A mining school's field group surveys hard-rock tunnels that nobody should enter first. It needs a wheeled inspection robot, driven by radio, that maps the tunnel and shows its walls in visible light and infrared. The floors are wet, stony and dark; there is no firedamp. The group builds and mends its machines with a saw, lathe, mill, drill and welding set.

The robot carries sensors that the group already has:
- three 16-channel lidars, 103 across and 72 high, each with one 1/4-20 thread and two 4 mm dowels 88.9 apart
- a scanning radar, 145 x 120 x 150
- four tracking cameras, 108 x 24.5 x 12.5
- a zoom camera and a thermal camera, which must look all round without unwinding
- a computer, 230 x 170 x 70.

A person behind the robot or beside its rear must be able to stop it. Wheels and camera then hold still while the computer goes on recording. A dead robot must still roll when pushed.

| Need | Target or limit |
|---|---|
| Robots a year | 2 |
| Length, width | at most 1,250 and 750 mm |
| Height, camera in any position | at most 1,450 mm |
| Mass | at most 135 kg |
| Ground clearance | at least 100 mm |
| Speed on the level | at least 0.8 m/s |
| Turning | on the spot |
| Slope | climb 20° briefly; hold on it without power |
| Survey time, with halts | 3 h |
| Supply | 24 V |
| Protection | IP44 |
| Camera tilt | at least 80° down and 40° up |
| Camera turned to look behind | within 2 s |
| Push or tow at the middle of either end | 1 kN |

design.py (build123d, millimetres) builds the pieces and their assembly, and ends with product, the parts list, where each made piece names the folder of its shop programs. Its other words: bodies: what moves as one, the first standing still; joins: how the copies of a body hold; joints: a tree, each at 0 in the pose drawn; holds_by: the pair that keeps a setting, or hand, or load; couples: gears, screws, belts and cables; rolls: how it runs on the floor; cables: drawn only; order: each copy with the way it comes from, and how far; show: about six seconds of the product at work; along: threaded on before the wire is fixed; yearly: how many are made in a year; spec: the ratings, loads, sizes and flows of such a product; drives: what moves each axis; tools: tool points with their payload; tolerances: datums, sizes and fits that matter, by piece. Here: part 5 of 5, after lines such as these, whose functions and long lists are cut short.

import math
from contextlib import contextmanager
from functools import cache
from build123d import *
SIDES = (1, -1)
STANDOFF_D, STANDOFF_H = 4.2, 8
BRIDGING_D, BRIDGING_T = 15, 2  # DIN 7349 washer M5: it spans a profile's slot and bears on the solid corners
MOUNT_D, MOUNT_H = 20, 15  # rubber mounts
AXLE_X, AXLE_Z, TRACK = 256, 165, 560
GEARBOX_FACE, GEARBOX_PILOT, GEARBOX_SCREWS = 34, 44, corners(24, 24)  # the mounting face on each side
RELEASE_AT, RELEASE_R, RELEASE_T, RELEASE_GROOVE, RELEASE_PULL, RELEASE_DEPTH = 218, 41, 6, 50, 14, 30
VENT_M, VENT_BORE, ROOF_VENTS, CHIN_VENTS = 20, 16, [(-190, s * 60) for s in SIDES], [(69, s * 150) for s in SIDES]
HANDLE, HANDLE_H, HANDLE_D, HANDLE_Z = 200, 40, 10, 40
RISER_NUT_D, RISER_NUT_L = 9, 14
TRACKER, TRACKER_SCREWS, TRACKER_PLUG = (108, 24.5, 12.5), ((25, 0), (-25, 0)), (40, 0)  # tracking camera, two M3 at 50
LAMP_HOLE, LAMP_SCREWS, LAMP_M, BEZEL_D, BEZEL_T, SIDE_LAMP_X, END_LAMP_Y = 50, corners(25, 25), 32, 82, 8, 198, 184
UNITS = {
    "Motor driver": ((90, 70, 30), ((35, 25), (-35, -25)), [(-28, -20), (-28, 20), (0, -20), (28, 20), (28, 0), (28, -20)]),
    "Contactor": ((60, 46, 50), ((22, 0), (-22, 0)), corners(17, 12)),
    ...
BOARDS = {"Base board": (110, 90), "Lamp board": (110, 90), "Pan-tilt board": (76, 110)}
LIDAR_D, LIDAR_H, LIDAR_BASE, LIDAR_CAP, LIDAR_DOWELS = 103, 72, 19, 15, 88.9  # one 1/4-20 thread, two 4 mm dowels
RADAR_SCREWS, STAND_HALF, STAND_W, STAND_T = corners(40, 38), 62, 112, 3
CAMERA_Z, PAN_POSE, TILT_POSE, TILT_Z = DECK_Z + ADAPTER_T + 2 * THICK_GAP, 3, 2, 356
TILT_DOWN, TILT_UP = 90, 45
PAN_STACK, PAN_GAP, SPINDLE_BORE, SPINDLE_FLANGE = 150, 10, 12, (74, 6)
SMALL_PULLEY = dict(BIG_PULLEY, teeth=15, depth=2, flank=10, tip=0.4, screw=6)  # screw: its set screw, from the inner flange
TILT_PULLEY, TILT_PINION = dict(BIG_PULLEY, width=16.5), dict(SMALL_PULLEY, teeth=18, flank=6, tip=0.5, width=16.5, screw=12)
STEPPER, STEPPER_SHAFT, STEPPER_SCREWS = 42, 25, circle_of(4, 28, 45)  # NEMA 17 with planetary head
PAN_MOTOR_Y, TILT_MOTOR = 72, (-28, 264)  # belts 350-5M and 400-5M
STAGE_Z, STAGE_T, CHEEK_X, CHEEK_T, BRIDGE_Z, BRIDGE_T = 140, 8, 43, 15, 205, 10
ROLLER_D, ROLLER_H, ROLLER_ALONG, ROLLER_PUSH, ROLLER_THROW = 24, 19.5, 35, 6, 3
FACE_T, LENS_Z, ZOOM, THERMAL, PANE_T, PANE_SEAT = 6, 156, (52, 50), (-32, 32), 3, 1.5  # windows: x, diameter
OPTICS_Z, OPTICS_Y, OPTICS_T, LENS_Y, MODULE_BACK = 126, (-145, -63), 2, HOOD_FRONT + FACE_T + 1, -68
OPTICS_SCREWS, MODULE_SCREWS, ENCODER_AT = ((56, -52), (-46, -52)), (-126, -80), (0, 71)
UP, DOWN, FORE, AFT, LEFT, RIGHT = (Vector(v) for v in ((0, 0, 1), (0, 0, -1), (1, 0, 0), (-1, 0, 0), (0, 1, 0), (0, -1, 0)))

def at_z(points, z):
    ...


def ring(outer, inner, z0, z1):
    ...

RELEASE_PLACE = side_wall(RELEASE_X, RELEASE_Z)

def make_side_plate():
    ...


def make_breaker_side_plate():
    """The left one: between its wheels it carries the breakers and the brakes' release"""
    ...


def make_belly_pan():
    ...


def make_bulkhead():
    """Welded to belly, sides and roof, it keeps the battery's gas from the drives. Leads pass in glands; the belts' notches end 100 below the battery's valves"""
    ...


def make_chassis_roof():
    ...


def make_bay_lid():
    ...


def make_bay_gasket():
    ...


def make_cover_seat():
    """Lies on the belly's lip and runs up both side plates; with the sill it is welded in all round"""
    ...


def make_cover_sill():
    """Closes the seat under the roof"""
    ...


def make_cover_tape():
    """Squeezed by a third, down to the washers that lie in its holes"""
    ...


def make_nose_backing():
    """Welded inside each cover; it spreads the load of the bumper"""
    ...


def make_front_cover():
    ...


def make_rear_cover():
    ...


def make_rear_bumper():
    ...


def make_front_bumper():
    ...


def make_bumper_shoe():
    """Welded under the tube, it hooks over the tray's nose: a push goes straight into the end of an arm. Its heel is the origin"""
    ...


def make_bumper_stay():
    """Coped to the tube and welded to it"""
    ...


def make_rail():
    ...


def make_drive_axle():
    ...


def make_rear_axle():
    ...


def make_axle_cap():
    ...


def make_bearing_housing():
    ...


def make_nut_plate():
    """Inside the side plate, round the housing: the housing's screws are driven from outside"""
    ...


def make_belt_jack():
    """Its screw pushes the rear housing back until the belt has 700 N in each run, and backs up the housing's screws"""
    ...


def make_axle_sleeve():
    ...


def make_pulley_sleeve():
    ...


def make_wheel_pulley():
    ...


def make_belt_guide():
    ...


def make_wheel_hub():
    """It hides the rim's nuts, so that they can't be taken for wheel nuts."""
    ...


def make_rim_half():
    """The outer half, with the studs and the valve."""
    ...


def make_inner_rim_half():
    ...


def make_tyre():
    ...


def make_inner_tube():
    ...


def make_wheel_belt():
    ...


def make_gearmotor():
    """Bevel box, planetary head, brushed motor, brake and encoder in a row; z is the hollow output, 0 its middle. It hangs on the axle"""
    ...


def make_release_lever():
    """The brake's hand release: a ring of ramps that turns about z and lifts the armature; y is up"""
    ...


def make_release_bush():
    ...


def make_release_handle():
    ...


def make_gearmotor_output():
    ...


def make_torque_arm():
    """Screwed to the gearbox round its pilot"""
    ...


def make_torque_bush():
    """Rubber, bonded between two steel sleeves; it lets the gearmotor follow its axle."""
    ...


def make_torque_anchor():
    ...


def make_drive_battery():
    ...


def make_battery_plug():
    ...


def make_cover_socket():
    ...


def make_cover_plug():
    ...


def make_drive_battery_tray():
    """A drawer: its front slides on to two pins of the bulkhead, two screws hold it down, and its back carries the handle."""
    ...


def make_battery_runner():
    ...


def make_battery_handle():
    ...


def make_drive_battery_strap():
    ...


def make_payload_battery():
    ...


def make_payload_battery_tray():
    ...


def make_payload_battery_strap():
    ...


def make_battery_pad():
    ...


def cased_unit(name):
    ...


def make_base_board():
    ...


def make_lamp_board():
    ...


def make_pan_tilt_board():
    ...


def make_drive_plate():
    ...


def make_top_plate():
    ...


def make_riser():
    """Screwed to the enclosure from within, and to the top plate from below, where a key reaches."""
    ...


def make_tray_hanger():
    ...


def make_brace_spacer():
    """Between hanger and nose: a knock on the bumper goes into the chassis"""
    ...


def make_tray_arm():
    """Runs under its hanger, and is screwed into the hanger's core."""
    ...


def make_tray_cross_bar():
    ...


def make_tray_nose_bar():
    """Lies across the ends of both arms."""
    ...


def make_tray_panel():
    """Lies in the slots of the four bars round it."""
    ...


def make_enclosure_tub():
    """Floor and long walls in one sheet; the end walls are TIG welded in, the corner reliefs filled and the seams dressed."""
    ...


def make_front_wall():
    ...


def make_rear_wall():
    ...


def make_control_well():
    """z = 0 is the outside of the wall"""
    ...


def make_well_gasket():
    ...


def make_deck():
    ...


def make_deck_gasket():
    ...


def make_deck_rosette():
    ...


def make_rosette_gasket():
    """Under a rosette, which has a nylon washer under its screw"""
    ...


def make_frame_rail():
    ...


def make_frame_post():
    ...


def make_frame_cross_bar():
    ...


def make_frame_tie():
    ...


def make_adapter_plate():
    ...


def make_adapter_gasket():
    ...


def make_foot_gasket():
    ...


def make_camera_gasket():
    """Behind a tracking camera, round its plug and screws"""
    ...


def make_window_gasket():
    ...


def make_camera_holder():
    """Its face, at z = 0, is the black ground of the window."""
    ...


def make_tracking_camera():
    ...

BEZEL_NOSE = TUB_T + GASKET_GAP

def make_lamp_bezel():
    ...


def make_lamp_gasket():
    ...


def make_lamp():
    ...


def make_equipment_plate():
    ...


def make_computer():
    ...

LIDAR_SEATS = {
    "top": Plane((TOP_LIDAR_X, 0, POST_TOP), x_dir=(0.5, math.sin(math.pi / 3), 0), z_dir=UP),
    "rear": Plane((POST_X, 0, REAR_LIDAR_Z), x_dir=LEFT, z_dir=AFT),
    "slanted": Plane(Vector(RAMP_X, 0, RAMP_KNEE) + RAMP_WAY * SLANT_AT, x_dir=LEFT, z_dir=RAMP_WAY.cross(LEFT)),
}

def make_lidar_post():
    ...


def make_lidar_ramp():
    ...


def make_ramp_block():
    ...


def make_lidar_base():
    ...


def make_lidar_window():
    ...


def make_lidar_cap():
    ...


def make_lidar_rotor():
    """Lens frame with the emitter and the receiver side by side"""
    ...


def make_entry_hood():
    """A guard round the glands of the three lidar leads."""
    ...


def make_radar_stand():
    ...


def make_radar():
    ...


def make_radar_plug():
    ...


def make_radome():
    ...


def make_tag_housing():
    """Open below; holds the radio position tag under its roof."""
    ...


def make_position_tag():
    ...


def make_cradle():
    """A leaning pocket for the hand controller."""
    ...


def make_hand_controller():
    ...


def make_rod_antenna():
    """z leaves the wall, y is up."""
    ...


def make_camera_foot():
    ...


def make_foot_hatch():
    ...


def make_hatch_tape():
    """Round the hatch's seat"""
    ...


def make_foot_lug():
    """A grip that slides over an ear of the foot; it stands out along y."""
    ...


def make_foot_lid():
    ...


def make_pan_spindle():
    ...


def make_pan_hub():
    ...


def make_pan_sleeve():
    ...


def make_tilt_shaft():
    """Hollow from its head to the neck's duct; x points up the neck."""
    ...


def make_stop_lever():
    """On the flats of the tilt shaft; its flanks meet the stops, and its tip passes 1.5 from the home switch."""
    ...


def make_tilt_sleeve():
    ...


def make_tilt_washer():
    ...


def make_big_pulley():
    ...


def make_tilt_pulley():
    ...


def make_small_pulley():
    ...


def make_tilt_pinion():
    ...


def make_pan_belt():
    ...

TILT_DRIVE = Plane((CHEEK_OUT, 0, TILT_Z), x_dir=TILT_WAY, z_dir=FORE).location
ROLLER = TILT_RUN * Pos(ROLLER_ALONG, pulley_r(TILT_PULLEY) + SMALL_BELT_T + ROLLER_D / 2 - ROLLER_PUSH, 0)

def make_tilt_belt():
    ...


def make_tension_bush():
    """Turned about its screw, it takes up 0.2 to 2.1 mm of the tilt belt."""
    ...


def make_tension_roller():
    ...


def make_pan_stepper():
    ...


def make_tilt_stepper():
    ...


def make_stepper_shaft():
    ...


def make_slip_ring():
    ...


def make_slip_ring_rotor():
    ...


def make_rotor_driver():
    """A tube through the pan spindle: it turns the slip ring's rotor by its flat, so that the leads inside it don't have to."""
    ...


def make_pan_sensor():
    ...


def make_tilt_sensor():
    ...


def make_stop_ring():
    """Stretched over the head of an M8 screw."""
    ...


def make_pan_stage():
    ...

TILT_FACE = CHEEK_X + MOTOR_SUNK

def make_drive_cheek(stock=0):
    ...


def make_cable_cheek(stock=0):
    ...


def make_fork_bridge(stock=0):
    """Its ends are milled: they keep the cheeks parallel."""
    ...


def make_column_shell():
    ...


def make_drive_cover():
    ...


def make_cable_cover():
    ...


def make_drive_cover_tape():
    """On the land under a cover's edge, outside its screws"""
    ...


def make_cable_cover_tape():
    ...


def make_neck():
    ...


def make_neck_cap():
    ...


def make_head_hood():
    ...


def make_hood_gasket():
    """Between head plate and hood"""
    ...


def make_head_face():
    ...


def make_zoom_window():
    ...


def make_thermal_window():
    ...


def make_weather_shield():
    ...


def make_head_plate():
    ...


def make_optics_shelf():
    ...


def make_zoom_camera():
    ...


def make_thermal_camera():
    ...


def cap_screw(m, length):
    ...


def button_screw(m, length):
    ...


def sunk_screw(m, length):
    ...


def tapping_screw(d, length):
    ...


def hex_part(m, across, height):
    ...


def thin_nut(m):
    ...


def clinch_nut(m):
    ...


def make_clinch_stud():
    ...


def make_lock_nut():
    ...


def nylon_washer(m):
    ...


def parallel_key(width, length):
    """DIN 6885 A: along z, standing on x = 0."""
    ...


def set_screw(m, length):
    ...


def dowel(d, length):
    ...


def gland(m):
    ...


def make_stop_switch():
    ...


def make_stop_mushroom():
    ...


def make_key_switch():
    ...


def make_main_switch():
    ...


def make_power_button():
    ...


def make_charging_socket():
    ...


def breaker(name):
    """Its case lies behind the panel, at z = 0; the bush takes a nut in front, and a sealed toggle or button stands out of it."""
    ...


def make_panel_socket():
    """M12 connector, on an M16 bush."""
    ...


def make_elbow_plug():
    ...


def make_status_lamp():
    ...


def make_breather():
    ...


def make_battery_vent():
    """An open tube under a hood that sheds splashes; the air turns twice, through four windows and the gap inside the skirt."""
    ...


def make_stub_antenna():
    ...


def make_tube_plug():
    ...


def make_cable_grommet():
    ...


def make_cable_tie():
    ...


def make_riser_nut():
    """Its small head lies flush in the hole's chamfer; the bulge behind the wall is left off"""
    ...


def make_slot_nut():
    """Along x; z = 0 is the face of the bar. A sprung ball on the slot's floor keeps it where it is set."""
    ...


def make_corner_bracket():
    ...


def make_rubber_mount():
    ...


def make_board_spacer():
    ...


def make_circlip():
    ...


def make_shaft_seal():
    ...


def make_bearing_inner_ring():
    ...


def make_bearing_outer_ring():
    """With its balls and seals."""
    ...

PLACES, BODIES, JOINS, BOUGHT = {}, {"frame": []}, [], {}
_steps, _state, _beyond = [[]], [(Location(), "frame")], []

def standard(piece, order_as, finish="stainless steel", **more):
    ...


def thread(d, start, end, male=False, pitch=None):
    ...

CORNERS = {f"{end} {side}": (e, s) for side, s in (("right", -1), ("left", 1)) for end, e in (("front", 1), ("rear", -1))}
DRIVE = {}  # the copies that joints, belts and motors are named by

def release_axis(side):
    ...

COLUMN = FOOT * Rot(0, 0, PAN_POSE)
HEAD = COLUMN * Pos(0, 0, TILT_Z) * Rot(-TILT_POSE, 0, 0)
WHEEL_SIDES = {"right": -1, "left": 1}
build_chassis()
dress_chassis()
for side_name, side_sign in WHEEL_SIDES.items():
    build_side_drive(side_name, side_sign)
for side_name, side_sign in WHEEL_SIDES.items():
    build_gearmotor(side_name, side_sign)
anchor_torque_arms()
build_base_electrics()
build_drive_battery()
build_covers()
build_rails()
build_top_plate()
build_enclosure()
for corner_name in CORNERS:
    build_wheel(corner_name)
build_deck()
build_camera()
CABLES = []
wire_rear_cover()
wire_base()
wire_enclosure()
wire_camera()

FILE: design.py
# ================================================================ what is made, and what is bought
BLACK, YELLOW, WHITE = "#141416 paint", "#e2a000 paint", "#e8e8e4 paint"
SHEET, BILLET, PROFILE = "aluminium 5052-H32", "aluminium 6061-T6", "aluminium 6063-T6"
MADE = {
    (SHEET, BLACK): ["Side plate", "Breaker side plate", "Belly pan", "Bulkhead", "Cover seat", "Cover sill", "Chassis roof", "Bay lid", "Top plate", "Deck", "Radar stand", "Adapter plate"],
    (SHEET, YELLOW): ["Front cover", "Rear cover", "Nose backing", "Enclosure tub", "Front wall", "Rear wall"],
    (SHEET, "aluminium"): ["Drive plate", "Equipment plate", "Drive battery tray", "Drive battery strap", "Payload battery tray", "Payload battery strap", "Tray panel", "Optics shelf"],
    (SHEET, "#55534e paint"): ["Lidar post", "Lidar ramp"],
    (PROFILE, BLACK): ["Rail", "Riser"],
    (PROFILE, "aluminium"): ["Tray hanger", "Tray arm", "Tray cross bar", "Tray nose bar", "Frame rail", "Frame post", "Frame cross bar", "Frame tie"],
    (BILLET, "aluminium"): ["Big pulley", "Tilt pulley", "Torque arm", "Torque anchor", "Battery runner", "Ramp block", "Pan hub", "Pan stage", "Drive cheek", "Cable cheek", "Fork bridge"],
    (BILLET, BLACK): ["Bearing housing", "Belt jack", "Wheel hub", "Lamp bezel", "Neck cap"],
    (BILLET, WHITE): ["Camera foot", "Foot lid", "Neck", "Head plate"],
    ("structural steel S355", "#2a2a2c paint"): ["Rear bumper", "Front bumper"],
    ("mild steel S235", "#2a2a2c paint"): ["Bumper stay", "Bumper shoe"],
    ("mild steel S235", "zinc steel"): ["Nut plate", "Axle cap", "Stop lever"],
    ("steel DC01", BLACK): ["Rim half", "Inner rim half"],
    ("alloy steel 42CrMo4", "zinc steel"): ["Drive axle", "Rear axle"],
    ("stainless steel 303", "stainless steel"): ["Axle sleeve", "Pulley sleeve", "Pan sleeve", "Tilt washer", "Pan spindle", "Tilt shaft", "Deck rosette"],
    ("stainless steel 303", "blackened steel"): ["Tilt sleeve"],
    ("stainless steel 304", "stainless steel"): ["Belt guide"],
    ("PA12", WHITE): ["Column shell", "Drive cover", "Cable cover", "Foot hatch", "Foot lug", "Head hood", "Weather shield"],
    ("PA12", "#101012 paint"): ["Head face", "Camera holder", "Control well", "Entry hood", "Tag housing", "Cradle"],
    ("PA12", "white plastic"): ["Rotor driver"],
    ("rubber EPDM", "black rubber"): ["Bay gasket", "Window gasket", "Camera gasket", "Lamp gasket", "Well gasket", "Rosette gasket", "Adapter gasket", "Foot gasket", "Hood gasket"],
    ("foam", "black foam"): ["Deck gasket", "Battery pad"],
    ("FR4", "green plastic"): list(BOARDS),
}


def tapped_in(d, points, along, depth):
    return [thread(d, p, Vector(p) + along * depth) for p in points]


def barrel(m, length=12):
    return [thread(m, (0, 0, 0), (0, 0, -length), True)]


def unit(order_as, finish, grams, threads=None, material="aluminium 6061-T6", **more):
    return {"bought": order_as, "finish": finish, "material": material, "grams": grams, **({"threads": threads} if threads else {}), **more}


def cased(name, order_as, finish, grams):
    return {name: unit(order_as, finish, grams, tapped_in(4, at_z(UNITS[name][1], 0), UP, 9), "PA6" if "plastic" in finish else BILLET)}


GEARMOTOR = ("shaft-mounted geared DC motor 24 V, 200 W at the output, brushed, right-angle 79:1, 58 rpm, keyed hollow output 25, "
             "spring-applied brake 24 V 7 W 0.6 N m with hand release, quadrature encoder")
RELEASE, COVER_CONNECTOR = "twist-lock pull handle 22 mm with wire rope, and a 24 V 2 A contact that opens when it is pulled", "sealed connector, 12 poles of 13 A, keyed and latched"
LIDAR, RADAR_UNIT, TYRE = "16-channel lidar 12 V 8 W, rotor on a direct-drive motor with encoder", "scanning radar 24 V 15 W, Ethernet", "lug tyre 13 x 5.00-6 with inner tube"
STOP, SLIP_RING = "emergency stop button 22 mm, 2 NC, 24 V 6 A", "capsule slip ring 22 mm, two circuits of 24 V 4 A and Ethernet"
CONNECTORS = {"Harness": "M12, A-coded, 5 poles, 4 A, IP67", "Camera": "M12, Y-coded, 4 poles of 6 A and Ethernet, IP67"}  # IEC 61076-2
TENSIONER = "eccentric belt tension roller 24 x 15, ball bearings, for an M5 screw"
STEPPERS = {"Pan": ("planetary 5:1, spring-applied brake 24 V 4 W 0.3 N m, encoder", 750), "Tilt": ("planetary 12:1, spring-applied brake 24 V 4 W 0.3 N m, encoder", 780)}
for axis_name, (stepper_kind, stepper_grams) in STEPPERS.items():
    stepper_name = "stepper gearmotor NEMA 17, 24 V 1.2 A, 0.45 N m, " + stepper_kind
    standard(f"{axis_name} stepper", stepper_name, "#202022 paint", material="mild steel S235", grams=stepper_grams, threads=tapped_in(3, at_z(STEPPER_SCREWS, 0), DOWN, 8))
    standard(f"{axis_name} stepper shaft", stepper_name, "steel", material="steel C45", grams=20)
BOUGHT |= {
    "Bearing inner ring": {"bought": "BEARING 6005"},  # tight on a k6 seat and clamped endways; the seat is drawn at its nominal size
    "Bearing outer ring": {"bought": "BEARING 6005"},
    "Circlip": unit("circlip DIN 472 47 x 1.75", "blackened steel", 7, material="spring steel", flexible=True),
    "Shaft seal": unit("lip seal DIN 3760 32 x 47 x 7", "black rubber", 9, material="rubber NBR"),
    "Tyre": unit(TYRE, "#26211c rubber", 1500, material="rubber NR"),
    "Inner tube": unit(TYRE, "black rubber", 200, material="rubber NR"),
    "Wheel belt": unit("toothed belt 8MGT-1224-36, polyurethane with carbon cord", "black rubber", 210, material="rubber NBR"),
    "Pan belt": unit("toothed belt HTD 350-5M-9", "black rubber", 12, material="rubber CR"),
    "Tilt belt": unit("high-power toothed belt HTD 400-5M-15", "black rubber", 23, material="rubber CR"),
    "Wheel pulley": unit("timing pulley 8MGT, 25 teeth, 38 wide, without flanges, hard anodised, bore 25 H7 with keyway", "#4a4a48 paint", 225, material="aluminium 7075-T6"),
    "Tilt pinion": unit("timing pulley HTD 18-5M-15, bore 8", "aluminium", 25, tapped_in(4, [(4, 0, TILT_PINION["screw"])], FORE, 7.5)),
    "Small pulley": unit("timing pulley HTD 15-5M-9, bore 8", "aluminium", 14, tapped_in(4, [(4, 0, SMALL_PULLEY["screw"])], FORE, 5.5)),
    "Gearmotor": unit(GEARMOTOR, "#303236 paint", 3800, [hole for s in SIDES for hole in tapped_in(6, at_z(GEARBOX_SCREWS, s * GEARBOX_FACE), DOWN * s, 14)]),
    "Release lever": unit(GEARMOTOR, "zinc steel", 45, material="steel C45"),
    "Release bush": unit(RELEASE, "nickel", 45, barrel(22), "brass C360"),
    "Release handle": unit(RELEASE, "#e2c000 plastic", 35, material="PA6"),
    "Torque bush": unit("rubber-metal bush 8 x 20 x 12/16, 600 N radial", "steel", 16, material="mild steel S235"),  # drawn as one piece
    "Cover socket": unit(COVER_CONNECTOR + ", flanged socket", "#70757a plastic", 35, material="PA6"),
    "Cover plug": unit(COVER_CONNECTOR + ", plug", "#70757a plastic", 25, material="PA6"),
    "Battery vent": unit("hooded vent M20 x 1.5, 2 cm2 free, IP44", "black plastic", 8, barrel(VENT_M, 15), "PA6"),
    "Gearmotor output": unit(GEARMOTOR, "steel", 330, material="steel C45"),
    "Tension bush": unit(TENSIONER, "steel", 18, material="steel C45"),
    "Tension roller": unit(TENSIONER, "steel", 16, material="steel C45"),
    "Drive battery": unit("sealed lead-acid battery 24 V 20 Ah, with 80 A fuse and keyed 50 A socket", "#3a3c40 plastic", 12500, material="ABS"),
    "Battery plug": unit("keyed battery plug, 2 poles, 50 A", "#b01818 plastic", 40, material="PC"),
    "Battery handle": unit("bow handle 200 x 40, M5", "aluminium", 50, tapped_in(5, [(s * HANDLE / 2, 0, 0) for s in SIDES], UP, 12)),
    "Payload battery": unit("LiFePO4 battery 24 V 30 Ah with protection board and thermistor", "#27406e plastic", 6500, material="ABS"),
    "Computer": unit("rugged fanless computer 24 V 65 W, Ethernet, USB and two RS-232 ports", "#404448 paint", 3000),
    **cased("Motor driver", "brushed motor driver 24 V 30 A, encoder input", "#8a1f1a paint", 220),
    **cased("Contactor", "contactor 24 V coil, 80 A", "black plastic", 200),
    **cased("Return bar", "covered bus bar 100 A, 5 studs", "black plastic", 60),
    **cased("Terminal block", "terminal block 32 V 16 A, 12 poles", "#70757a plastic", 60),
    **cased("Stop relay", "relay with force-guided contacts, 24 V coil, 8 A", "#c8641e plastic", 50),
    **cased("Junction box", "junction box 24 V 6 A and Ethernet, with one hybrid socket", "#70757a plastic", 50),
    **{name: unit(order_as, "black plastic", grams, [thread(12, (0, 0, 0), (0, 0, 11), True)], "PA6") for name, order_as, grams in (
        ("Main breaker", "circuit breaker and isolator 32 V 50 A, time-lag, sealed toggle", 75), ("Charge breaker", "thermal circuit breaker 32 V 10 A, sealed button", 20),
        ("Control breaker", "thermal circuit breaker 32 V 3 A, sealed button", 20))},
    **{f"{name} socket": unit(f"panel socket {kind}", "nickel", 25, [*barrel(16), thread(12, (0, 0, 4), (0, 0, 14), True, 1)], "brass C360") for name, kind in CONNECTORS.items()},
    **{f"{name} plug": unit(f"elbow plug {kind}", "black plastic", 25, [thread(12, (0, 0, 5), (0, 0, 15), pitch=1)], "PA6") for name, kind in CONNECTORS.items()},
    **cased("Payload fuse", "fuse holder with fuse 32 V 25 A", "black plastic", 60),
    **cased("Lidar interface", "lidar interface box 12 V, Ethernet", "#70757a plastic", 90),
    **cased("Network switch", "Ethernet switch 12 V 5 W, 8 ports", "#2c4a6e paint", 300),
    **cased("Converter", "DC-DC converter 24 V to 12 V 8 A", "aluminium", 280),
    **cased("Fuse block", "blade fuse block 32 V, 8 ways with return bar", "black plastic", 150),
    **cased("Router", "Wi-Fi router 12 V 8 W, four antenna ports", "#50555a paint", 300),
    **cased("Video encoder", "two-channel video encoder 24 V 12 W, with 12 V and 5 V for its cameras and a 5 V serial port", "#404448 paint", 320),
    "Stop switch": unit(STOP, "#e2c000 plastic", 35, barrel(22), "PA6"),
    "Stop mushroom": unit(STOP, "#c81e1e plastic", 12, material="PA6"),
    "Key switch": unit("key switch 22 mm, 24 V 6 A", "chrome", 50, barrel(22), "zinc"),
    "Main switch": unit("rotary main switch 22 mm, 32 V 25 A", "#c81e1e plastic", 45, barrel(22), "PA6"),
    "Power button": unit("latching push button 22 mm, 24 V 5 A", "stainless steel", 30, barrel(22), "stainless steel 304"),
    "Tag button": unit("lit push button 22 mm, 5 V", "#3a3668 plastic", 20, barrel(22), "PA6"),
    "Charging socket": unit("charging socket 22 mm, 2 poles, 30 V 10 A, with cap", "black plastic", 25, barrel(22), "PA6"),
    "Payload socket": unit("charging socket 22 mm, 3 poles, 30 V 10 A, with cap", "#27406e plastic", 25, barrel(22), "PA6"),  # the lead-acid charger doesn't fit it
    "Status lamp": unit("panel indicator LED 8 mm, 24 V", "#30a040 plastic", 4, barrel(8), "PC"),
    "Breather": unit("breather vent M12 x 1.5, IP67", "#dfe2e6 plastic", 6, barrel(12), "PA6"),
    "Drain plug": unit("drain plug M12 x 1.5 with slotted thread, IP66", "black plastic", 6, barrel(12), "PA6"),
    "Rod antenna": unit("rod antenna 2.4 and 5 GHz on bulkhead socket", "black plastic", 25, barrel(8, 10), "TPE"),
    "Stub antenna": unit("ultra-wideband stub antenna on bulkhead socket", "black plastic", 10, barrel(8), "ABS"),
    "Position tag": unit("ultra-wideband position tag 5 V, USB", "#50555a plastic", 50, material="ABS"),
    "Hand controller": unit("wireless hand controller with its own cells", "#1c1c1e plastic", 290, material="ABS"),
    "Tracking camera": unit("stereo tracking camera 5 V 1.5 W, USB", "#3c3e42 paint", 55, tapped_in(3, at_z(TRACKER_SCREWS, 0), UP, 5.5)),
    "Lamp": unit("LED lamp 24 V 15 W, M32 x 1.5, with heat sink", "#d8d4c4 plastic", 110, [thread(LAMP_M, (0, 0, 0), (0, 0, BEZEL_T + BEZEL_NOSE - 0.5), True)]),
    "Lidar base": unit(LIDAR, "aluminium", 330, tapped_in(6.35, [(0, 0, 0)], UP, 10)),
    "Lidar window": unit(LIDAR, "#08080c plastic", 40, material="PC"),
    "Lidar cap": unit(LIDAR, "aluminium", 160),
    "Lidar rotor": unit(LIDAR, "#303236 paint", 300),
    "Radar": unit(RADAR_UNIT, "#77726a paint", 1500, tapped_in(5, at_z(RADAR_SCREWS, 0), UP, 11)),
    "Radar plug": unit(RADAR_UNIT, "black plastic", 15, material="PA6"),
    "Radome": unit(RADAR_UNIT, "white plastic", 200, material="PTFE"),
    "Slip ring": unit(SLIP_RING, "black plastic", 35, material="PBT-GF30"),
    "Slip ring rotor": unit(SLIP_RING, "brass", 8, material="PBT-GF30"),
    "Pan sensor": unit("inductive home switch M8 x 1, 24 V, 2 mm on steel", "stainless steel", 10, [thread(8, (0, 0, 0), (0, 0, 30), True, 1)], "stainless steel 304"),
    "Tilt sensor": unit("inductive home switch, flat, 24 V, 3 mm on steel", "#c8641e plastic", 5, material="PA6"),
    "Stop ring": unit("rubber sleeve 17 x 12.6 x 8", "black rubber", 1, material="rubber NBR"),
    "Zoom camera": unit("30x zoom camera block 12 V 4 W", "#202022 paint", 420, tapped_in(3, [(0, y, OPTICS_Z) for y in MODULE_SCREWS], UP, 6)),
    "Thermal camera": unit("thermal camera core with 25 mm f/1 lens, 5 V 2 W", "#202022 paint", 330, tapped_in(3, [(0, y, OPTICS_Z) for y in MODULE_SCREWS], UP, 6)),
    "Zoom window": unit("coated glass window 50 x 3", "#15171c plastic", 15, material="glass"),
    "Thermal window": unit("germanium window 32 x 3", "#4a4c4a paint", 13, material="glass"),
    "Tube plug": unit("ribbed tube plug 20 x 2.5", "black plastic", 3, material="TPE"),
    "Cable grommet": unit("push-in grommet for a 14 mm hole", "black rubber", 1, material="rubber EPDM"),
    "Riser nut": unit("knurled rivet nut M6, small head", "zinc steel", 3.5, [thread(6, (0, 0, 5), (0, 0, RISER_NUT_L))], "mild steel S235"),
    "Brace spacer": unit("spacer sleeve 18 x 5.3 x 5", "aluminium", 3),
    "Bridging washer": unit("thick washer DIN 7349 M5, 15 x 2", "stainless steel", 2.4, material="stainless steel 304"),
    "Cover tape": unit("self-adhesive closed-cell foam tape 18 x 1.5", "black foam", 6, material="foam"),  # four strips butted at the corners, drawn as one
    **{name: unit(f"self-adhesive closed-cell foam tape 1.5 thick, {size}", "black foam", 1, material="foam")
       for name, size in (("Drive cover tape", "6 wide, for the drive cover"), ("Cable cover tape", "6 wide, for the cable cover"), ("Hatch tape", "4.5 wide"))},
    "Grooved pin": unit("half-length grooved pin ISO 8745 4 x 8", "stainless steel", 1, material="stainless steel 303"),
    "Cable tie": unit("cable tie 7 mm", "white plastic", 2, material="PA6"),
    "Slot nut": unit("slot nut M5 for slot 6, with spring ball", "zinc steel", 2.5, tapped_in(5, [(0, 0, -0.6)], DOWN, 4.6), "mild steel S235"),
    "Corner bracket": unit("corner bracket 28 for 20 profile", BLACK, 9),
    "Rubber mount": unit("rubber mount 20 x 15, M5 both ends", "black rubber", 12, tapped_in(5, [(0, 0, 0)], UP, 7) + tapped_in(5, [(0, 0, MOUNT_H)], DOWN, 7), "rubber NR"),
    "Board spacer": unit("hexagon spacer M3 x 8, male and female", "brass", 2, barrel(3, 6) + tapped_in(3, [(0, 0, STANDOFF_H)], DOWN, 6.5), "brass C360"),
}


def folder(piece):
    return piece.lower().replace(" ", "_").replace("-", "_")


def copies(piece, shape):
    return [place * shape for place in PLACES[piece]]


if __name__ == "__main__":
    assembly = Compound(children=[
        *copies("Belly pan", make_belly_pan()),  # Belly pan
        *copies("Bulkhead", make_bulkhead()),  # Bulkhead
        *copies("Side plate", make_side_plate()),  # Side plate
        *copies("Breaker side plate", make_breaker_side_plate()),  # Breaker side plate
        *copies("Battery vent", make_battery_vent()),  # Battery vent
        *copies("Release bush", make_release_bush()),  # Release bush
        *copies("Release handle", make_release_handle()),  # Release handle
        *copies("Cover seat", make_cover_seat()),  # Cover seat
        *copies("Cover sill", make_cover_sill()),  # Cover sill
        *copies("Chassis roof", make_chassis_roof()),  # Chassis roof
        *copies("Clinch nut M4", clinch_nut(4)),  # Clinch nut M4
        *copies("Clinch nut M5", clinch_nut(5)),  # Clinch nut M5
        *copies("Bearing housing", make_bearing_housing()),  # Bearing housing
        *copies("Bearing inner ring", make_bearing_inner_ring()),  # Bearing inner ring
        *copies("Bearing outer ring", make_bearing_outer_ring()),  # Bearing outer ring
        *copies("Axle sleeve", make_axle_sleeve()),  # Axle sleeve
        *copies("Circlip", make_circlip()),  # Circlip
        *copies("Shaft seal", make_shaft_seal()),  # Shaft seal
        *copies("Drive axle", make_drive_axle()),  # Drive axle
        *copies("Nut plate", make_nut_plate()),  # Nut plate
        *copies("Pulley sleeve", make_pulley_sleeve()),  # Pulley sleeve
        *copies("Belt guide", make_belt_guide()),  # Belt guide
        *copies("Key 8x36", parallel_key(8, 36)),  # Key 8x36
        *copies("Key 8x56", parallel_key(8, 56)),  # Key 8x56
        *copies("Wheel pulley", make_wheel_pulley()),  # Wheel pulley
        *copies("Rear axle", make_rear_axle()),  # Rear axle
        *copies("Thin nut M8", thin_nut(8)),  # Thin nut M8
        *copies("Button screw M5x10", button_screw(5, 10)),  # Button screw M5x10
        *copies("Wheel belt", make_wheel_belt()),  # Wheel belt
        *copies("Axle cap", make_axle_cap()),  # Axle cap
        *copies("Sunk screw M8x25", sunk_screw(8, 25)),  # Sunk screw M8x25
        *copies("Belt jack", make_belt_jack()),  # Belt jack
        *copies("Set screw M6x25", set_screw(6, 25)),  # Set screw M6x25
        *copies("Thin nut M20", thin_nut(20)),  # Thin nut M20
        *copies("Gearmotor", make_gearmotor()),  # Gearmotor
        *copies("Gearmotor output", make_gearmotor_output()),  # Gearmotor output
        *copies("Release lever", make_release_lever()),  # Release lever
        *copies("Torque arm", make_torque_arm()),  # Torque arm
        *copies("Torque bush", make_torque_bush()),  # Torque bush
        *copies("Torque anchor", make_torque_anchor()),  # Torque anchor
        *copies("Cap screw M6x16", cap_screw(6, 16)),  # Cap screw M6x16
        *copies("Cap screw M8x30", cap_screw(8, 30)),  # Cap screw M8x30
        *copies("Terminal block", cased_unit("Terminal block")),  # Terminal block
        *copies("Button screw M5x16", button_screw(5, 16)),  # Button screw M5x16
        *copies("Hex spacer M5x90", hex_part(5, 10, 90)),  # Hex spacer M5x90
        *copies("Button screw M5x12", button_screw(5, 12)),  # Button screw M5x12
        *copies("Drive plate", make_drive_plate()),  # Drive plate
        *copies("Motor driver", cased_unit("Motor driver")),  # Motor driver
        *copies("Contactor", cased_unit("Contactor")),  # Contactor
        *copies("Return bar", cased_unit("Return bar")),  # Return bar
        *copies("Button screw M4x10", button_screw(4, 10)),  # Button screw M4x10
        *copies("Standoff", ring(STANDOFF_D, 3, 0, STANDOFF_H)),  # Standoff
        *copies("Base board", make_base_board()),  # Base board
        *copies("Button screw M3x8", button_screw(3, 8)),  # Button screw M3x8
        *copies("Drive battery tray", make_drive_battery_tray()),  # Drive battery tray
        *copies("Battery runner", make_battery_runner()),  # Battery runner
        *copies("Battery handle", make_battery_handle()),  # Battery handle
        *copies("Battery plug", make_battery_plug()),  # Battery plug
        *copies("Clinch stud", make_clinch_stud()),  # Clinch stud
        *copies("Lock nut", make_lock_nut()),  # Lock nut
        *copies("Drive battery", make_drive_battery()),  # Drive battery
        *copies("Drive battery strap", make_drive_battery_strap()),  # Drive battery strap
        *copies("Battery pad", make_battery_pad()),  # Battery pad
        *copies("Cover tape", make_cover_tape()),  # Cover tape
        *copies("Washer M5", ring(10, 5.3, 0, 1)),  # Washer M5
        *copies("Front cover", make_front_cover()),  # Front cover
        *copies("Nose backing", make_nose_backing()),  # Nose backing
        *copies("Rear cover", make_rear_cover()),  # Rear cover
        *copies("Stop switch", make_stop_switch()),  # Stop switch
        *copies("Stop mushroom", make_stop_mushroom()),  # Stop mushroom
        *copies("Thin nut M22", thin_nut(22)),  # Thin nut M22
        *copies("Key switch", make_key_switch()),  # Key switch
        *copies("Charging socket", make_charging_socket()),  # Charging socket
        *copies("Power button", make_power_button()),  # Power button
        *copies("Main breaker", breaker("Main breaker")),  # Main breaker
        *copies("Charge breaker", breaker("Charge breaker")),  # Charge breaker
        *copies("Control breaker", breaker("Control breaker")),  # Control breaker
        *copies("Status lamp", make_status_lamp()),  # Status lamp
        *copies("Cover socket", make_cover_socket()),  # Cover socket
        *copies("Cover plug", make_cover_plug()),  # Cover plug
        *copies("Rear bumper", make_rear_bumper()),  # Rear bumper
        *copies("Bumper stay", make_bumper_stay()),  # Bumper stay
        *copies("Tube plug", make_tube_plug()),  # Tube plug
        *copies("Cap screw M8x20", cap_screw(8, 20)),  # Cap screw M8x20
        *copies("Bay gasket", make_bay_gasket()),  # Bay gasket
        *copies("Bay lid", make_bay_lid()),  # Bay lid
        *copies("Breather", make_breather()),  # Breather
        *copies("Thin nut M12", thin_nut(12)),  # Thin nut M12
        *copies("Gland M16", gland(16)),  # Gland M16
        *copies("Thin nut M16", thin_nut(16)),  # Thin nut M16
        *copies("Rail", make_rail()),  # Rail
        *copies("Slot nut", make_slot_nut()),  # Slot nut
        *copies("Cap screw M5x20", cap_screw(5, 20)),  # Cap screw M5x20
        *copies("Dowel 6x14", dowel(6, 14)),  # Dowel 6x14
        *copies("Wheel hub", make_wheel_hub()),  # Wheel hub
        *copies("Cap screw M6x20", cap_screw(6, 20)),  # Cap screw M6x20
        *copies("Rim half", make_rim_half()),  # Rim half
        *copies("Inner rim half", make_inner_rim_half()),  # Inner rim half
        *copies("Tyre", make_tyre()),  # Tyre
        *copies("Inner tube", make_inner_tube()),  # Inner tube
        *copies("Button screw M8x16", button_screw(8, 16)),  # Button screw M8x16
        *copies("Top plate", make_top_plate()),  # Top plate
        *copies("Tray cross bar", make_tray_cross_bar()),  # Tray cross bar
        *copies("Tray hanger", make_tray_hanger()),  # Tray hanger
        *copies("Button screw M5x30", button_screw(5, 30)),  # Button screw M5x30
        *copies("Tray arm", make_tray_arm()),  # Tray arm
        *copies("Corner bracket", make_corner_bracket()),  # Corner bracket

        *copies("Button screw M5x8", button_screw(5, 8)),  # Button screw M5x8
        *copies("Tray panel", make_tray_panel()),  # Tray panel
        *copies("Front bumper", make_front_bumper()),  # Front bumper
        *copies("Bumper shoe", make_bumper_shoe()),  # Bumper shoe
        *copies("Tray nose bar", make_tray_nose_bar()),  # Tray nose bar
        *copies("Button screw M5x40", button_screw(5, 40)),  # Button screw M5x40
        *copies("Bridging washer", ring(BRIDGING_D, 5.3, 0, BRIDGING_T)),  # Bridging washer
        *copies("Cable tie", make_cable_tie()),  # Cable tie
        *copies("Brace spacer", make_brace_spacer()),  # Brace spacer
        *copies("Button screw M5x35", button_screw(5, 35)),  # Button screw M5x35
        *copies("Riser", make_riser()),  # Riser
        *copies("Riser nut", make_riser_nut()),  # Riser nut
        *copies("Enclosure tub", make_enclosure_tub()),  # Enclosure tub
        *copies("Front wall", make_front_wall()),  # Front wall
        *copies("Rear wall", make_rear_wall()),  # Rear wall
        *copies("Window gasket", make_window_gasket()),  # Window gasket
        *copies("Camera holder", make_camera_holder()),  # Camera holder
        *copies("Camera gasket", make_camera_gasket()),  # Camera gasket
        *copies("Tracking camera", make_tracking_camera()),  # Tracking camera
        *copies("Button screw M3x10", button_screw(3, 10)),  # Button screw M3x10
        *copies("Tapping screw 2.9x13", tapping_screw(2.9, 13)),  # Tapping screw 2.9x13
        *copies("Lamp bezel", make_lamp_bezel()),  # Lamp bezel
        *copies("Lamp", make_lamp()),  # Lamp
        *copies("Lamp gasket", make_lamp_gasket()),  # Lamp gasket
        *copies("Main switch", make_main_switch()),  # Main switch
        *copies("Well gasket", make_well_gasket()),  # Well gasket
        *copies("Control well", make_control_well()),  # Control well
        *copies("Payload socket", make_charging_socket()),  # Payload socket
        *copies("Harness socket", make_panel_socket()),  # Harness socket
        *copies("Harness plug", make_elbow_plug()),  # Harness plug
        *copies("Drain plug", make_breather()),  # Drain plug
        *copies("Rod antenna", make_rod_antenna()),  # Rod antenna
        *copies("Frame post", make_frame_post()),  # Frame post
        *copies("Rubber mount", make_rubber_mount()),  # Rubber mount
        *copies("Router", cased_unit("Router")),  # Router
        *copies("Payload battery tray", make_payload_battery_tray()),  # Payload battery tray
        *copies("Payload battery", make_payload_battery()),  # Payload battery
        *copies("Payload battery strap", make_payload_battery_strap()),  # Payload battery strap
        *copies("Computer", make_computer()),  # Computer
        *copies("Equipment plate", make_equipment_plate()),  # Equipment plate
        *copies("Lidar interface", cased_unit("Lidar interface")),  # Lidar interface
        *copies("Network switch", cased_unit("Network switch")),  # Network switch
        *copies("Converter", cased_unit("Converter")),  # Converter
        *copies("Fuse block", cased_unit("Fuse block")),  # Fuse block
        *copies("Payload fuse", cased_unit("Payload fuse")),  # Payload fuse
        *copies("Stop relay", cased_unit("Stop relay")),  # Stop relay
        *copies("Junction box", cased_unit("Junction box")),  # Junction box
        *copies("Lamp board", make_lamp_board()),  # Lamp board
        *copies("Frame tie", make_frame_tie()),  # Frame tie
        *copies("Frame cross bar", make_frame_cross_bar()),  # Frame cross bar
        *copies("Frame rail", make_frame_rail()),  # Frame rail
        *copies("Cap screw M5x25", cap_screw(5, 25)),  # Cap screw M5x25
        *copies("Deck gasket", make_deck_gasket()),  # Deck gasket
        *copies("Deck", make_deck()),  # Deck
        *copies("Gland M12", gland(12)),  # Gland M12
        *copies("Entry hood", make_entry_hood()),  # Entry hood
        *copies("Nylon washer M4", nylon_washer(4)),  # Nylon washer M4
        *copies("Nylon washer M5", nylon_washer(5)),  # Nylon washer M5
        *copies("Tapping screw 4.2x13", tapping_screw(4.2, 13)),  # Tapping screw 4.2x13
        *copies("Hex spacer M5x24", hex_part(5, 10, 24)),  # Hex spacer M5x24
        *copies("Ramp block", make_ramp_block()),  # Ramp block
        *copies("Lidar post", make_lidar_post()),  # Lidar post
        *copies("Grooved pin", dowel(4, 8)),  # Grooved pin
        *copies("Lidar base", make_lidar_base()),  # Lidar base
        *copies("Lidar window", make_lidar_window()),  # Lidar window
        *copies("Lidar cap", make_lidar_cap()),  # Lidar cap
        *copies("Lidar rotor", make_lidar_rotor()),  # Lidar rotor
        *copies("Lidar screw", cap_screw(6.35, 12.7)),  # Lidar screw
        *copies("Lidar ramp", make_lidar_ramp()),  # Lidar ramp
        *copies("Radar stand", make_radar_stand()),  # Radar stand
        *copies("Radar", make_radar()),  # Radar
        *copies("Radar plug", make_radar_plug()),  # Radar plug
        *copies("Radome", make_radome()),  # Radome
        *copies("Tag housing", make_tag_housing()),  # Tag housing
        *copies("Stub antenna", make_stub_antenna()),  # Stub antenna
        *copies("Tag button", make_power_button()),  # Tag button
        *copies("Position tag", make_position_tag()),  # Position tag
        *copies("Tapping screw 3.5x9.5", tapping_screw(3.5, 9.5)),  # Tapping screw 3.5x9.5
        *copies("Cradle", make_cradle()),  # Cradle
        *copies("Rosette gasket", make_rosette_gasket()),  # Rosette gasket
        *copies("Deck rosette", make_deck_rosette()),  # Deck rosette
        *copies("Hand controller", make_hand_controller()),  # Hand controller
        *copies("Adapter gasket", make_adapter_gasket()),  # Adapter gasket
        *copies("Pan stage", make_pan_stage()),  # Pan stage
        *copies("Pan hub", make_pan_hub()),  # Pan hub
        *copies("Pan sleeve", make_pan_sleeve()),  # Pan sleeve
        *copies("Button screw M6x16", button_screw(6, 16)),  # Button screw M6x16
        *copies("Pan spindle", make_pan_spindle()),  # Pan spindle
        *copies("Key 6x10", parallel_key(6, 10)),  # Key 6x10
        *copies("Big pulley", make_big_pulley()),  # Big pulley
        *copies("Set screw M6x12", set_screw(6, 12)),  # Set screw M6x12
        *copies("Drive cheek", make_drive_cheek()),  # Drive cheek
        *copies("Tilt stepper", make_tilt_stepper()),  # Tilt stepper
        *copies("Tilt stepper shaft", make_stepper_shaft()),  # Tilt stepper shaft
        *copies("Sunk screw M3x10", sunk_screw(3, 10)),  # Sunk screw M3x10
        *copies("Small pulley", make_small_pulley()),  # Small pulley
        *copies("Tilt pinion", make_tilt_pinion()),  # Tilt pinion
        *copies("Tilt pulley", make_tilt_pulley()),  # Tilt pulley
        *copies("Set screw M4x5", set_screw(4, 5)),  # Set screw M4x5
        *copies("Cable cheek", make_cable_cheek()),  # Cable cheek
        *copies("Button screw M5x20", button_screw(5, 20)),  # Button screw M5x20
        *copies("Fork bridge", make_fork_bridge()),  # Fork bridge
        *copies("Pan stepper", make_pan_stepper()),  # Pan stepper
        *copies("Pan stepper shaft", make_stepper_shaft()),  # Pan stepper shaft
        *copies("Sunk screw M3x16", sunk_screw(3, 16)),  # Sunk screw M3x16
        *copies("Pan sensor", make_pan_sensor()),  # Pan sensor
        *copies("Thin nut M8x1", thin_nut(8)),  # Thin nut M8x1
        *copies("Pan belt", make_pan_belt()),  # Pan belt
        *copies("Rotor driver", make_rotor_driver()),  # Rotor driver
        *copies("Column shell", make_column_shell()),  # Column shell
        *copies("Tapping screw 4.2x25", tapping_screw(4.2, 25)),  # Tapping screw 4.2x25
        *copies("Neck cap", make_neck_cap()),  # Neck cap
        *copies("Tilt sleeve", make_tilt_sleeve()),  # Tilt sleeve
        *copies("Tilt shaft", make_tilt_shaft()),  # Tilt shaft
        *copies("Stop lever", make_stop_lever()),  # Stop lever
        *copies("Set screw M4x8", set_screw(4, 8)),  # Set screw M4x8
        *copies("Tilt washer", make_tilt_washer()),  # Tilt washer
        *copies("Neck", make_neck()),  # Neck
        *copies("Cap screw M5x40", cap_screw(5, 40)),  # Cap screw M5x40
        *copies("Tension bush", make_tension_bush()),  # Tension bush
        *copies("Tension roller", make_tension_roller()),  # Tension roller
        *copies("Tilt belt", make_tilt_belt()),  # Tilt belt
        *copies("Cap screw M8x12", cap_screw(8, 12)),  # Cap screw M8x12
        *copies("Stop ring", make_stop_ring()),  # Stop ring
        *copies("Tilt sensor", make_tilt_sensor()),  # Tilt sensor
        *copies("Button screw M3x16", button_screw(3, 16)),  # Button screw M3x16
        *copies("Board spacer", make_board_spacer()),  # Board spacer
        *copies("Pan-tilt board", make_pan_tilt_board()),  # Pan-tilt board
        *copies("Button screw M3x6", button_screw(3, 6)),  # Button screw M3x6
        *copies("Drive cover", make_drive_cover()),  # Drive cover
        *copies("Cable cover", make_cable_cover()),  # Cable cover
        *copies("Drive cover tape", make_drive_cover_tape()),  # Drive cover tape
        *copies("Cable cover tape", make_cable_cover_tape()),  # Cable cover tape
        *copies("Head plate", make_head_plate()),  # Head plate
        *copies("Cable grommet", make_cable_grommet()),  # Cable grommet
        *copies("Video encoder", cased_unit("Video encoder")),  # Video encoder
        *copies("Button screw M4x14", button_screw(4, 14)),  # Button screw M4x14
        *copies("Cap screw M5x16", cap_screw(5, 16)),  # Cap screw M5x16
        *copies("Optics shelf", make_optics_shelf()),  # Optics shelf
        *copies("Zoom camera", make_zoom_camera()),  # Zoom camera
        *copies("Thermal camera", make_thermal_camera()),  # Thermal camera
        *copies("Button screw M4x8", button_screw(4, 8)),  # Button screw M4x8
        *copies("Head hood", make_head_hood()),  # Head hood
        *copies("Hood gasket", make_hood_gasket()),  # Hood gasket
        *copies("Head face", make_head_face()),  # Head face
        *copies("Zoom window", make_zoom_window()),  # Zoom window
        *copies("Thermal window", make_thermal_window()),  # Thermal window
        *copies("Weather shield", make_weather_shield()),  # Weather shield
        *copies("Tapping screw 3.5x13", tapping_screw(3.5, 13)),  # Tapping screw 3.5x13
        *copies("Tapping screw 3.5x16", tapping_screw(3.5, 16)),  # Tapping screw 3.5x16
        *copies("Foot lid", make_foot_lid()),  # Foot lid
        *copies("Slip ring", make_slip_ring()),  # Slip ring
        *copies("Slip ring rotor", make_slip_ring_rotor()),  # Slip ring rotor
        *copies("Camera foot", make_camera_foot()),  # Camera foot
        *copies("Foot lug", make_foot_lug()),  # Foot lug
        *copies("Button screw M4x16", button_screw(4, 16)),  # Button screw M4x16
        *copies("Foot hatch", make_foot_hatch()),  # Foot hatch
        *copies("Hatch tape", make_hatch_tape()),  # Hatch tape
        *copies("Camera socket", make_panel_socket()),  # Camera socket
        *copies("Camera plug", make_elbow_plug()),  # Camera plug
        *copies("Cap screw M5x120", cap_screw(5, 120)),  # Cap screw M5x120
        *copies("Foot gasket", make_foot_gasket()),  # Foot gasket
        *copies("Adapter plate", make_adapter_plate()),  # Adapter plate
    ])


def point(place, *at):
    return [round(c, 3) for c in (place * Pos(*at)).position]


def hinge(name, parent, child, place, **more):
    axis = (place * Pos(UP)).position - place.position
    return {"name": name, "type": "hinge", "on": parent, "moves": child, "at": point(place, 0, 0, 0), "axis": [round(c, 6) for c in axis], **more}


def y_axis(x, y, z):
    return Plane((x, y, z), z_dir=LEFT).location


product = {
    "name": "Wheeled mine inspection robot",
    "yearly": 2,
    "pieces": {**{name: {"folder": folder(name), "material": material, "finish": finish} for (material, finish), names in MADE.items() for name in names}, **BOUGHT},
    "bodies": BODIES,
    "joins": JOINS,
    "joints": [
        *(hinge(corner + " wheel", "frame", corner, y_axis(end * AXLE_X, side * TRACK / 2, AXLE_Z)) for corner, (end, side) in CORNERS.items()),
        hinge("pan", "frame", "column", COLUMN * Pos(0, 0, PAN_STACK)),
        hinge("pan motor", "column", "pan motor", COLUMN * Pos(0, PAN_MOTOR_Y, BRIDGE_Z)),
        hinge("tilt", "column", "head", HEAD * Rot(0, 90, 0), range=[TILT_POSE - TILT_UP, TILT_POSE + TILT_DOWN]),
        hinge("tilt motor", "column", "tilt motor", COLUMN * Pos(TILT_FACE, *TILT_MOTOR) * Rot(0, 90, 0)),
        hinge("tilt roller", "column", "tilt roller", COLUMN * TILT_DRIVE * ROLLER * Pos(0, 0, ROLLER_H / 2)),
        *(hinge(name + " lidar", "frame", name + " lidar", seat.location * Pos(0, 0, LIDAR_H / 2)) for name, seat in LIDAR_SEATS.items()),
        {"name": "brake release", "type": "slide", "on": "frame", "moves": "release handle", "at": list(RELEASE_PLACE.origin), "axis": list(LEFT), "range": [0, RELEASE_PULL], "holds_by": DRIVE["release"]},
        *(hinge(name + " release", "frame", name + " release", release_axis(side).location) for name, side in WHEEL_SIDES.items()),
    ],
    # The fork's four dowel holes are reamed through stage and cheeks at once, with the cheeks screwed down on a mandrel through both bearing seats.
    #   The three pieces are then cleaned, and stay a set.
    "tolerances": {"together": [["Pan stage", "Drive cheek"], ["Pan stage", "Cable cheek"]]},
    "couples": [
        *({"follows": f"rear {name} wheel", "drive": f"front {name} wheel", "between": [DRIVE[f"rear {name}", "pulley"], DRIVE[f"front {name}", "pulley"]], "belt": DRIVE[name, "belt"]}
          for name in WHEEL_SIDES),
        *({"follows": name + " motor", "drive": name, "between": [DRIVE[name, "small"], DRIVE[name, "big"]], "belt": DRIVE[name, "belt"]} for name in ("pan", "tilt")),
        {"follows": "tilt roller", "drive": "tilt", "between": [DRIVE["tilt", "roller"], DRIVE["tilt", "big"]], "belt": DRIVE["tilt", "belt"], "crossed": True},
        {"follows": "left release", "drive": "brake release", "ratio": round(math.degrees(1 / RELEASE_R), 2), "cable": True},
        {"follows": "right release", "drive": "left release", "ratio": 1, "cable": True},
    ],
    # Wheels: 200 W a side at 58 rpm; at the driver's 30 A the motor gives 1.27 N m x 79 x 0.8.
    #   Each brake holds 0.6 N m x 79 = 47 N m, and a slope of 20 degrees asks 33. A turn on the spot asks 30 to 70 N m for a few seconds, from the peak.
    # Steppers: 0.32 N m at 400 rpm and 0.45 at rest, x 5 x 4 x 0.8 for the pan and x 12 x 60/18 x 0.8 for the tilt. The tilt's brake holds 12 N m; the head asks 4.7. The pan's holds 6; on a slope of 20 degrees the head asks 1.6.
    "drives": [
        *({"joint": f"front {name} wheel", "by": DRIVE[name, "motor"], "rated": 32, "peak": 80, "speed": 348, "brake": True} for name in WHEEL_SIDES),
        {"joint": "pan", "by": DRIVE["pan", "motor"], "rated": 5, "peak": 7, "speed": 120, "brake": True},
        {"joint": "tilt", "by": DRIVE["tilt", "motor"], "rated": 10, "peak": 14, "speed": 60, "brake": True},
        *({"joint": name + " lidar", "by": DRIVE[name, "lidar"][::3], "rated": 0.02, "peak": 0.05, "speed": 3600} for name in LIDAR_SEATS),
    ],
    "tools": [{"on": "Zoom camera-1", "at": point(HEAD, ZOOM[0], LENS_Y, LENS_Z), "payload_kg": 0}],
    "rolls": {"along": [1, 0, 0], "wheels": [[corner + " wheel", DRIVE[corner, "tyre"]] for corner in CORNERS]},
    "cables": CABLES,
    "order": _steps[0],
    "show": [
        {"move": {"roll": 700, "pan": 87, **{name + " lidar": 1440 for name in LIDAR_SEATS}}, "seconds": 2},
        {"move": {"tilt": -40}, "seconds": 1},
        {"move": {"pan": -100, "tilt": 10}, "seconds": 1.5},
        {"move": {"tilt": 60}, "seconds": 1},
        {"move": {"roll": 0, "pan": 0, "tilt": 0, **{name + " lidar": 2880 for name in LIDAR_SEATS}}, "seconds": 2},
    ],
    "spec": {"grams": 105000, "volts": 24, "ip": 44, "run_hours": 3},
}
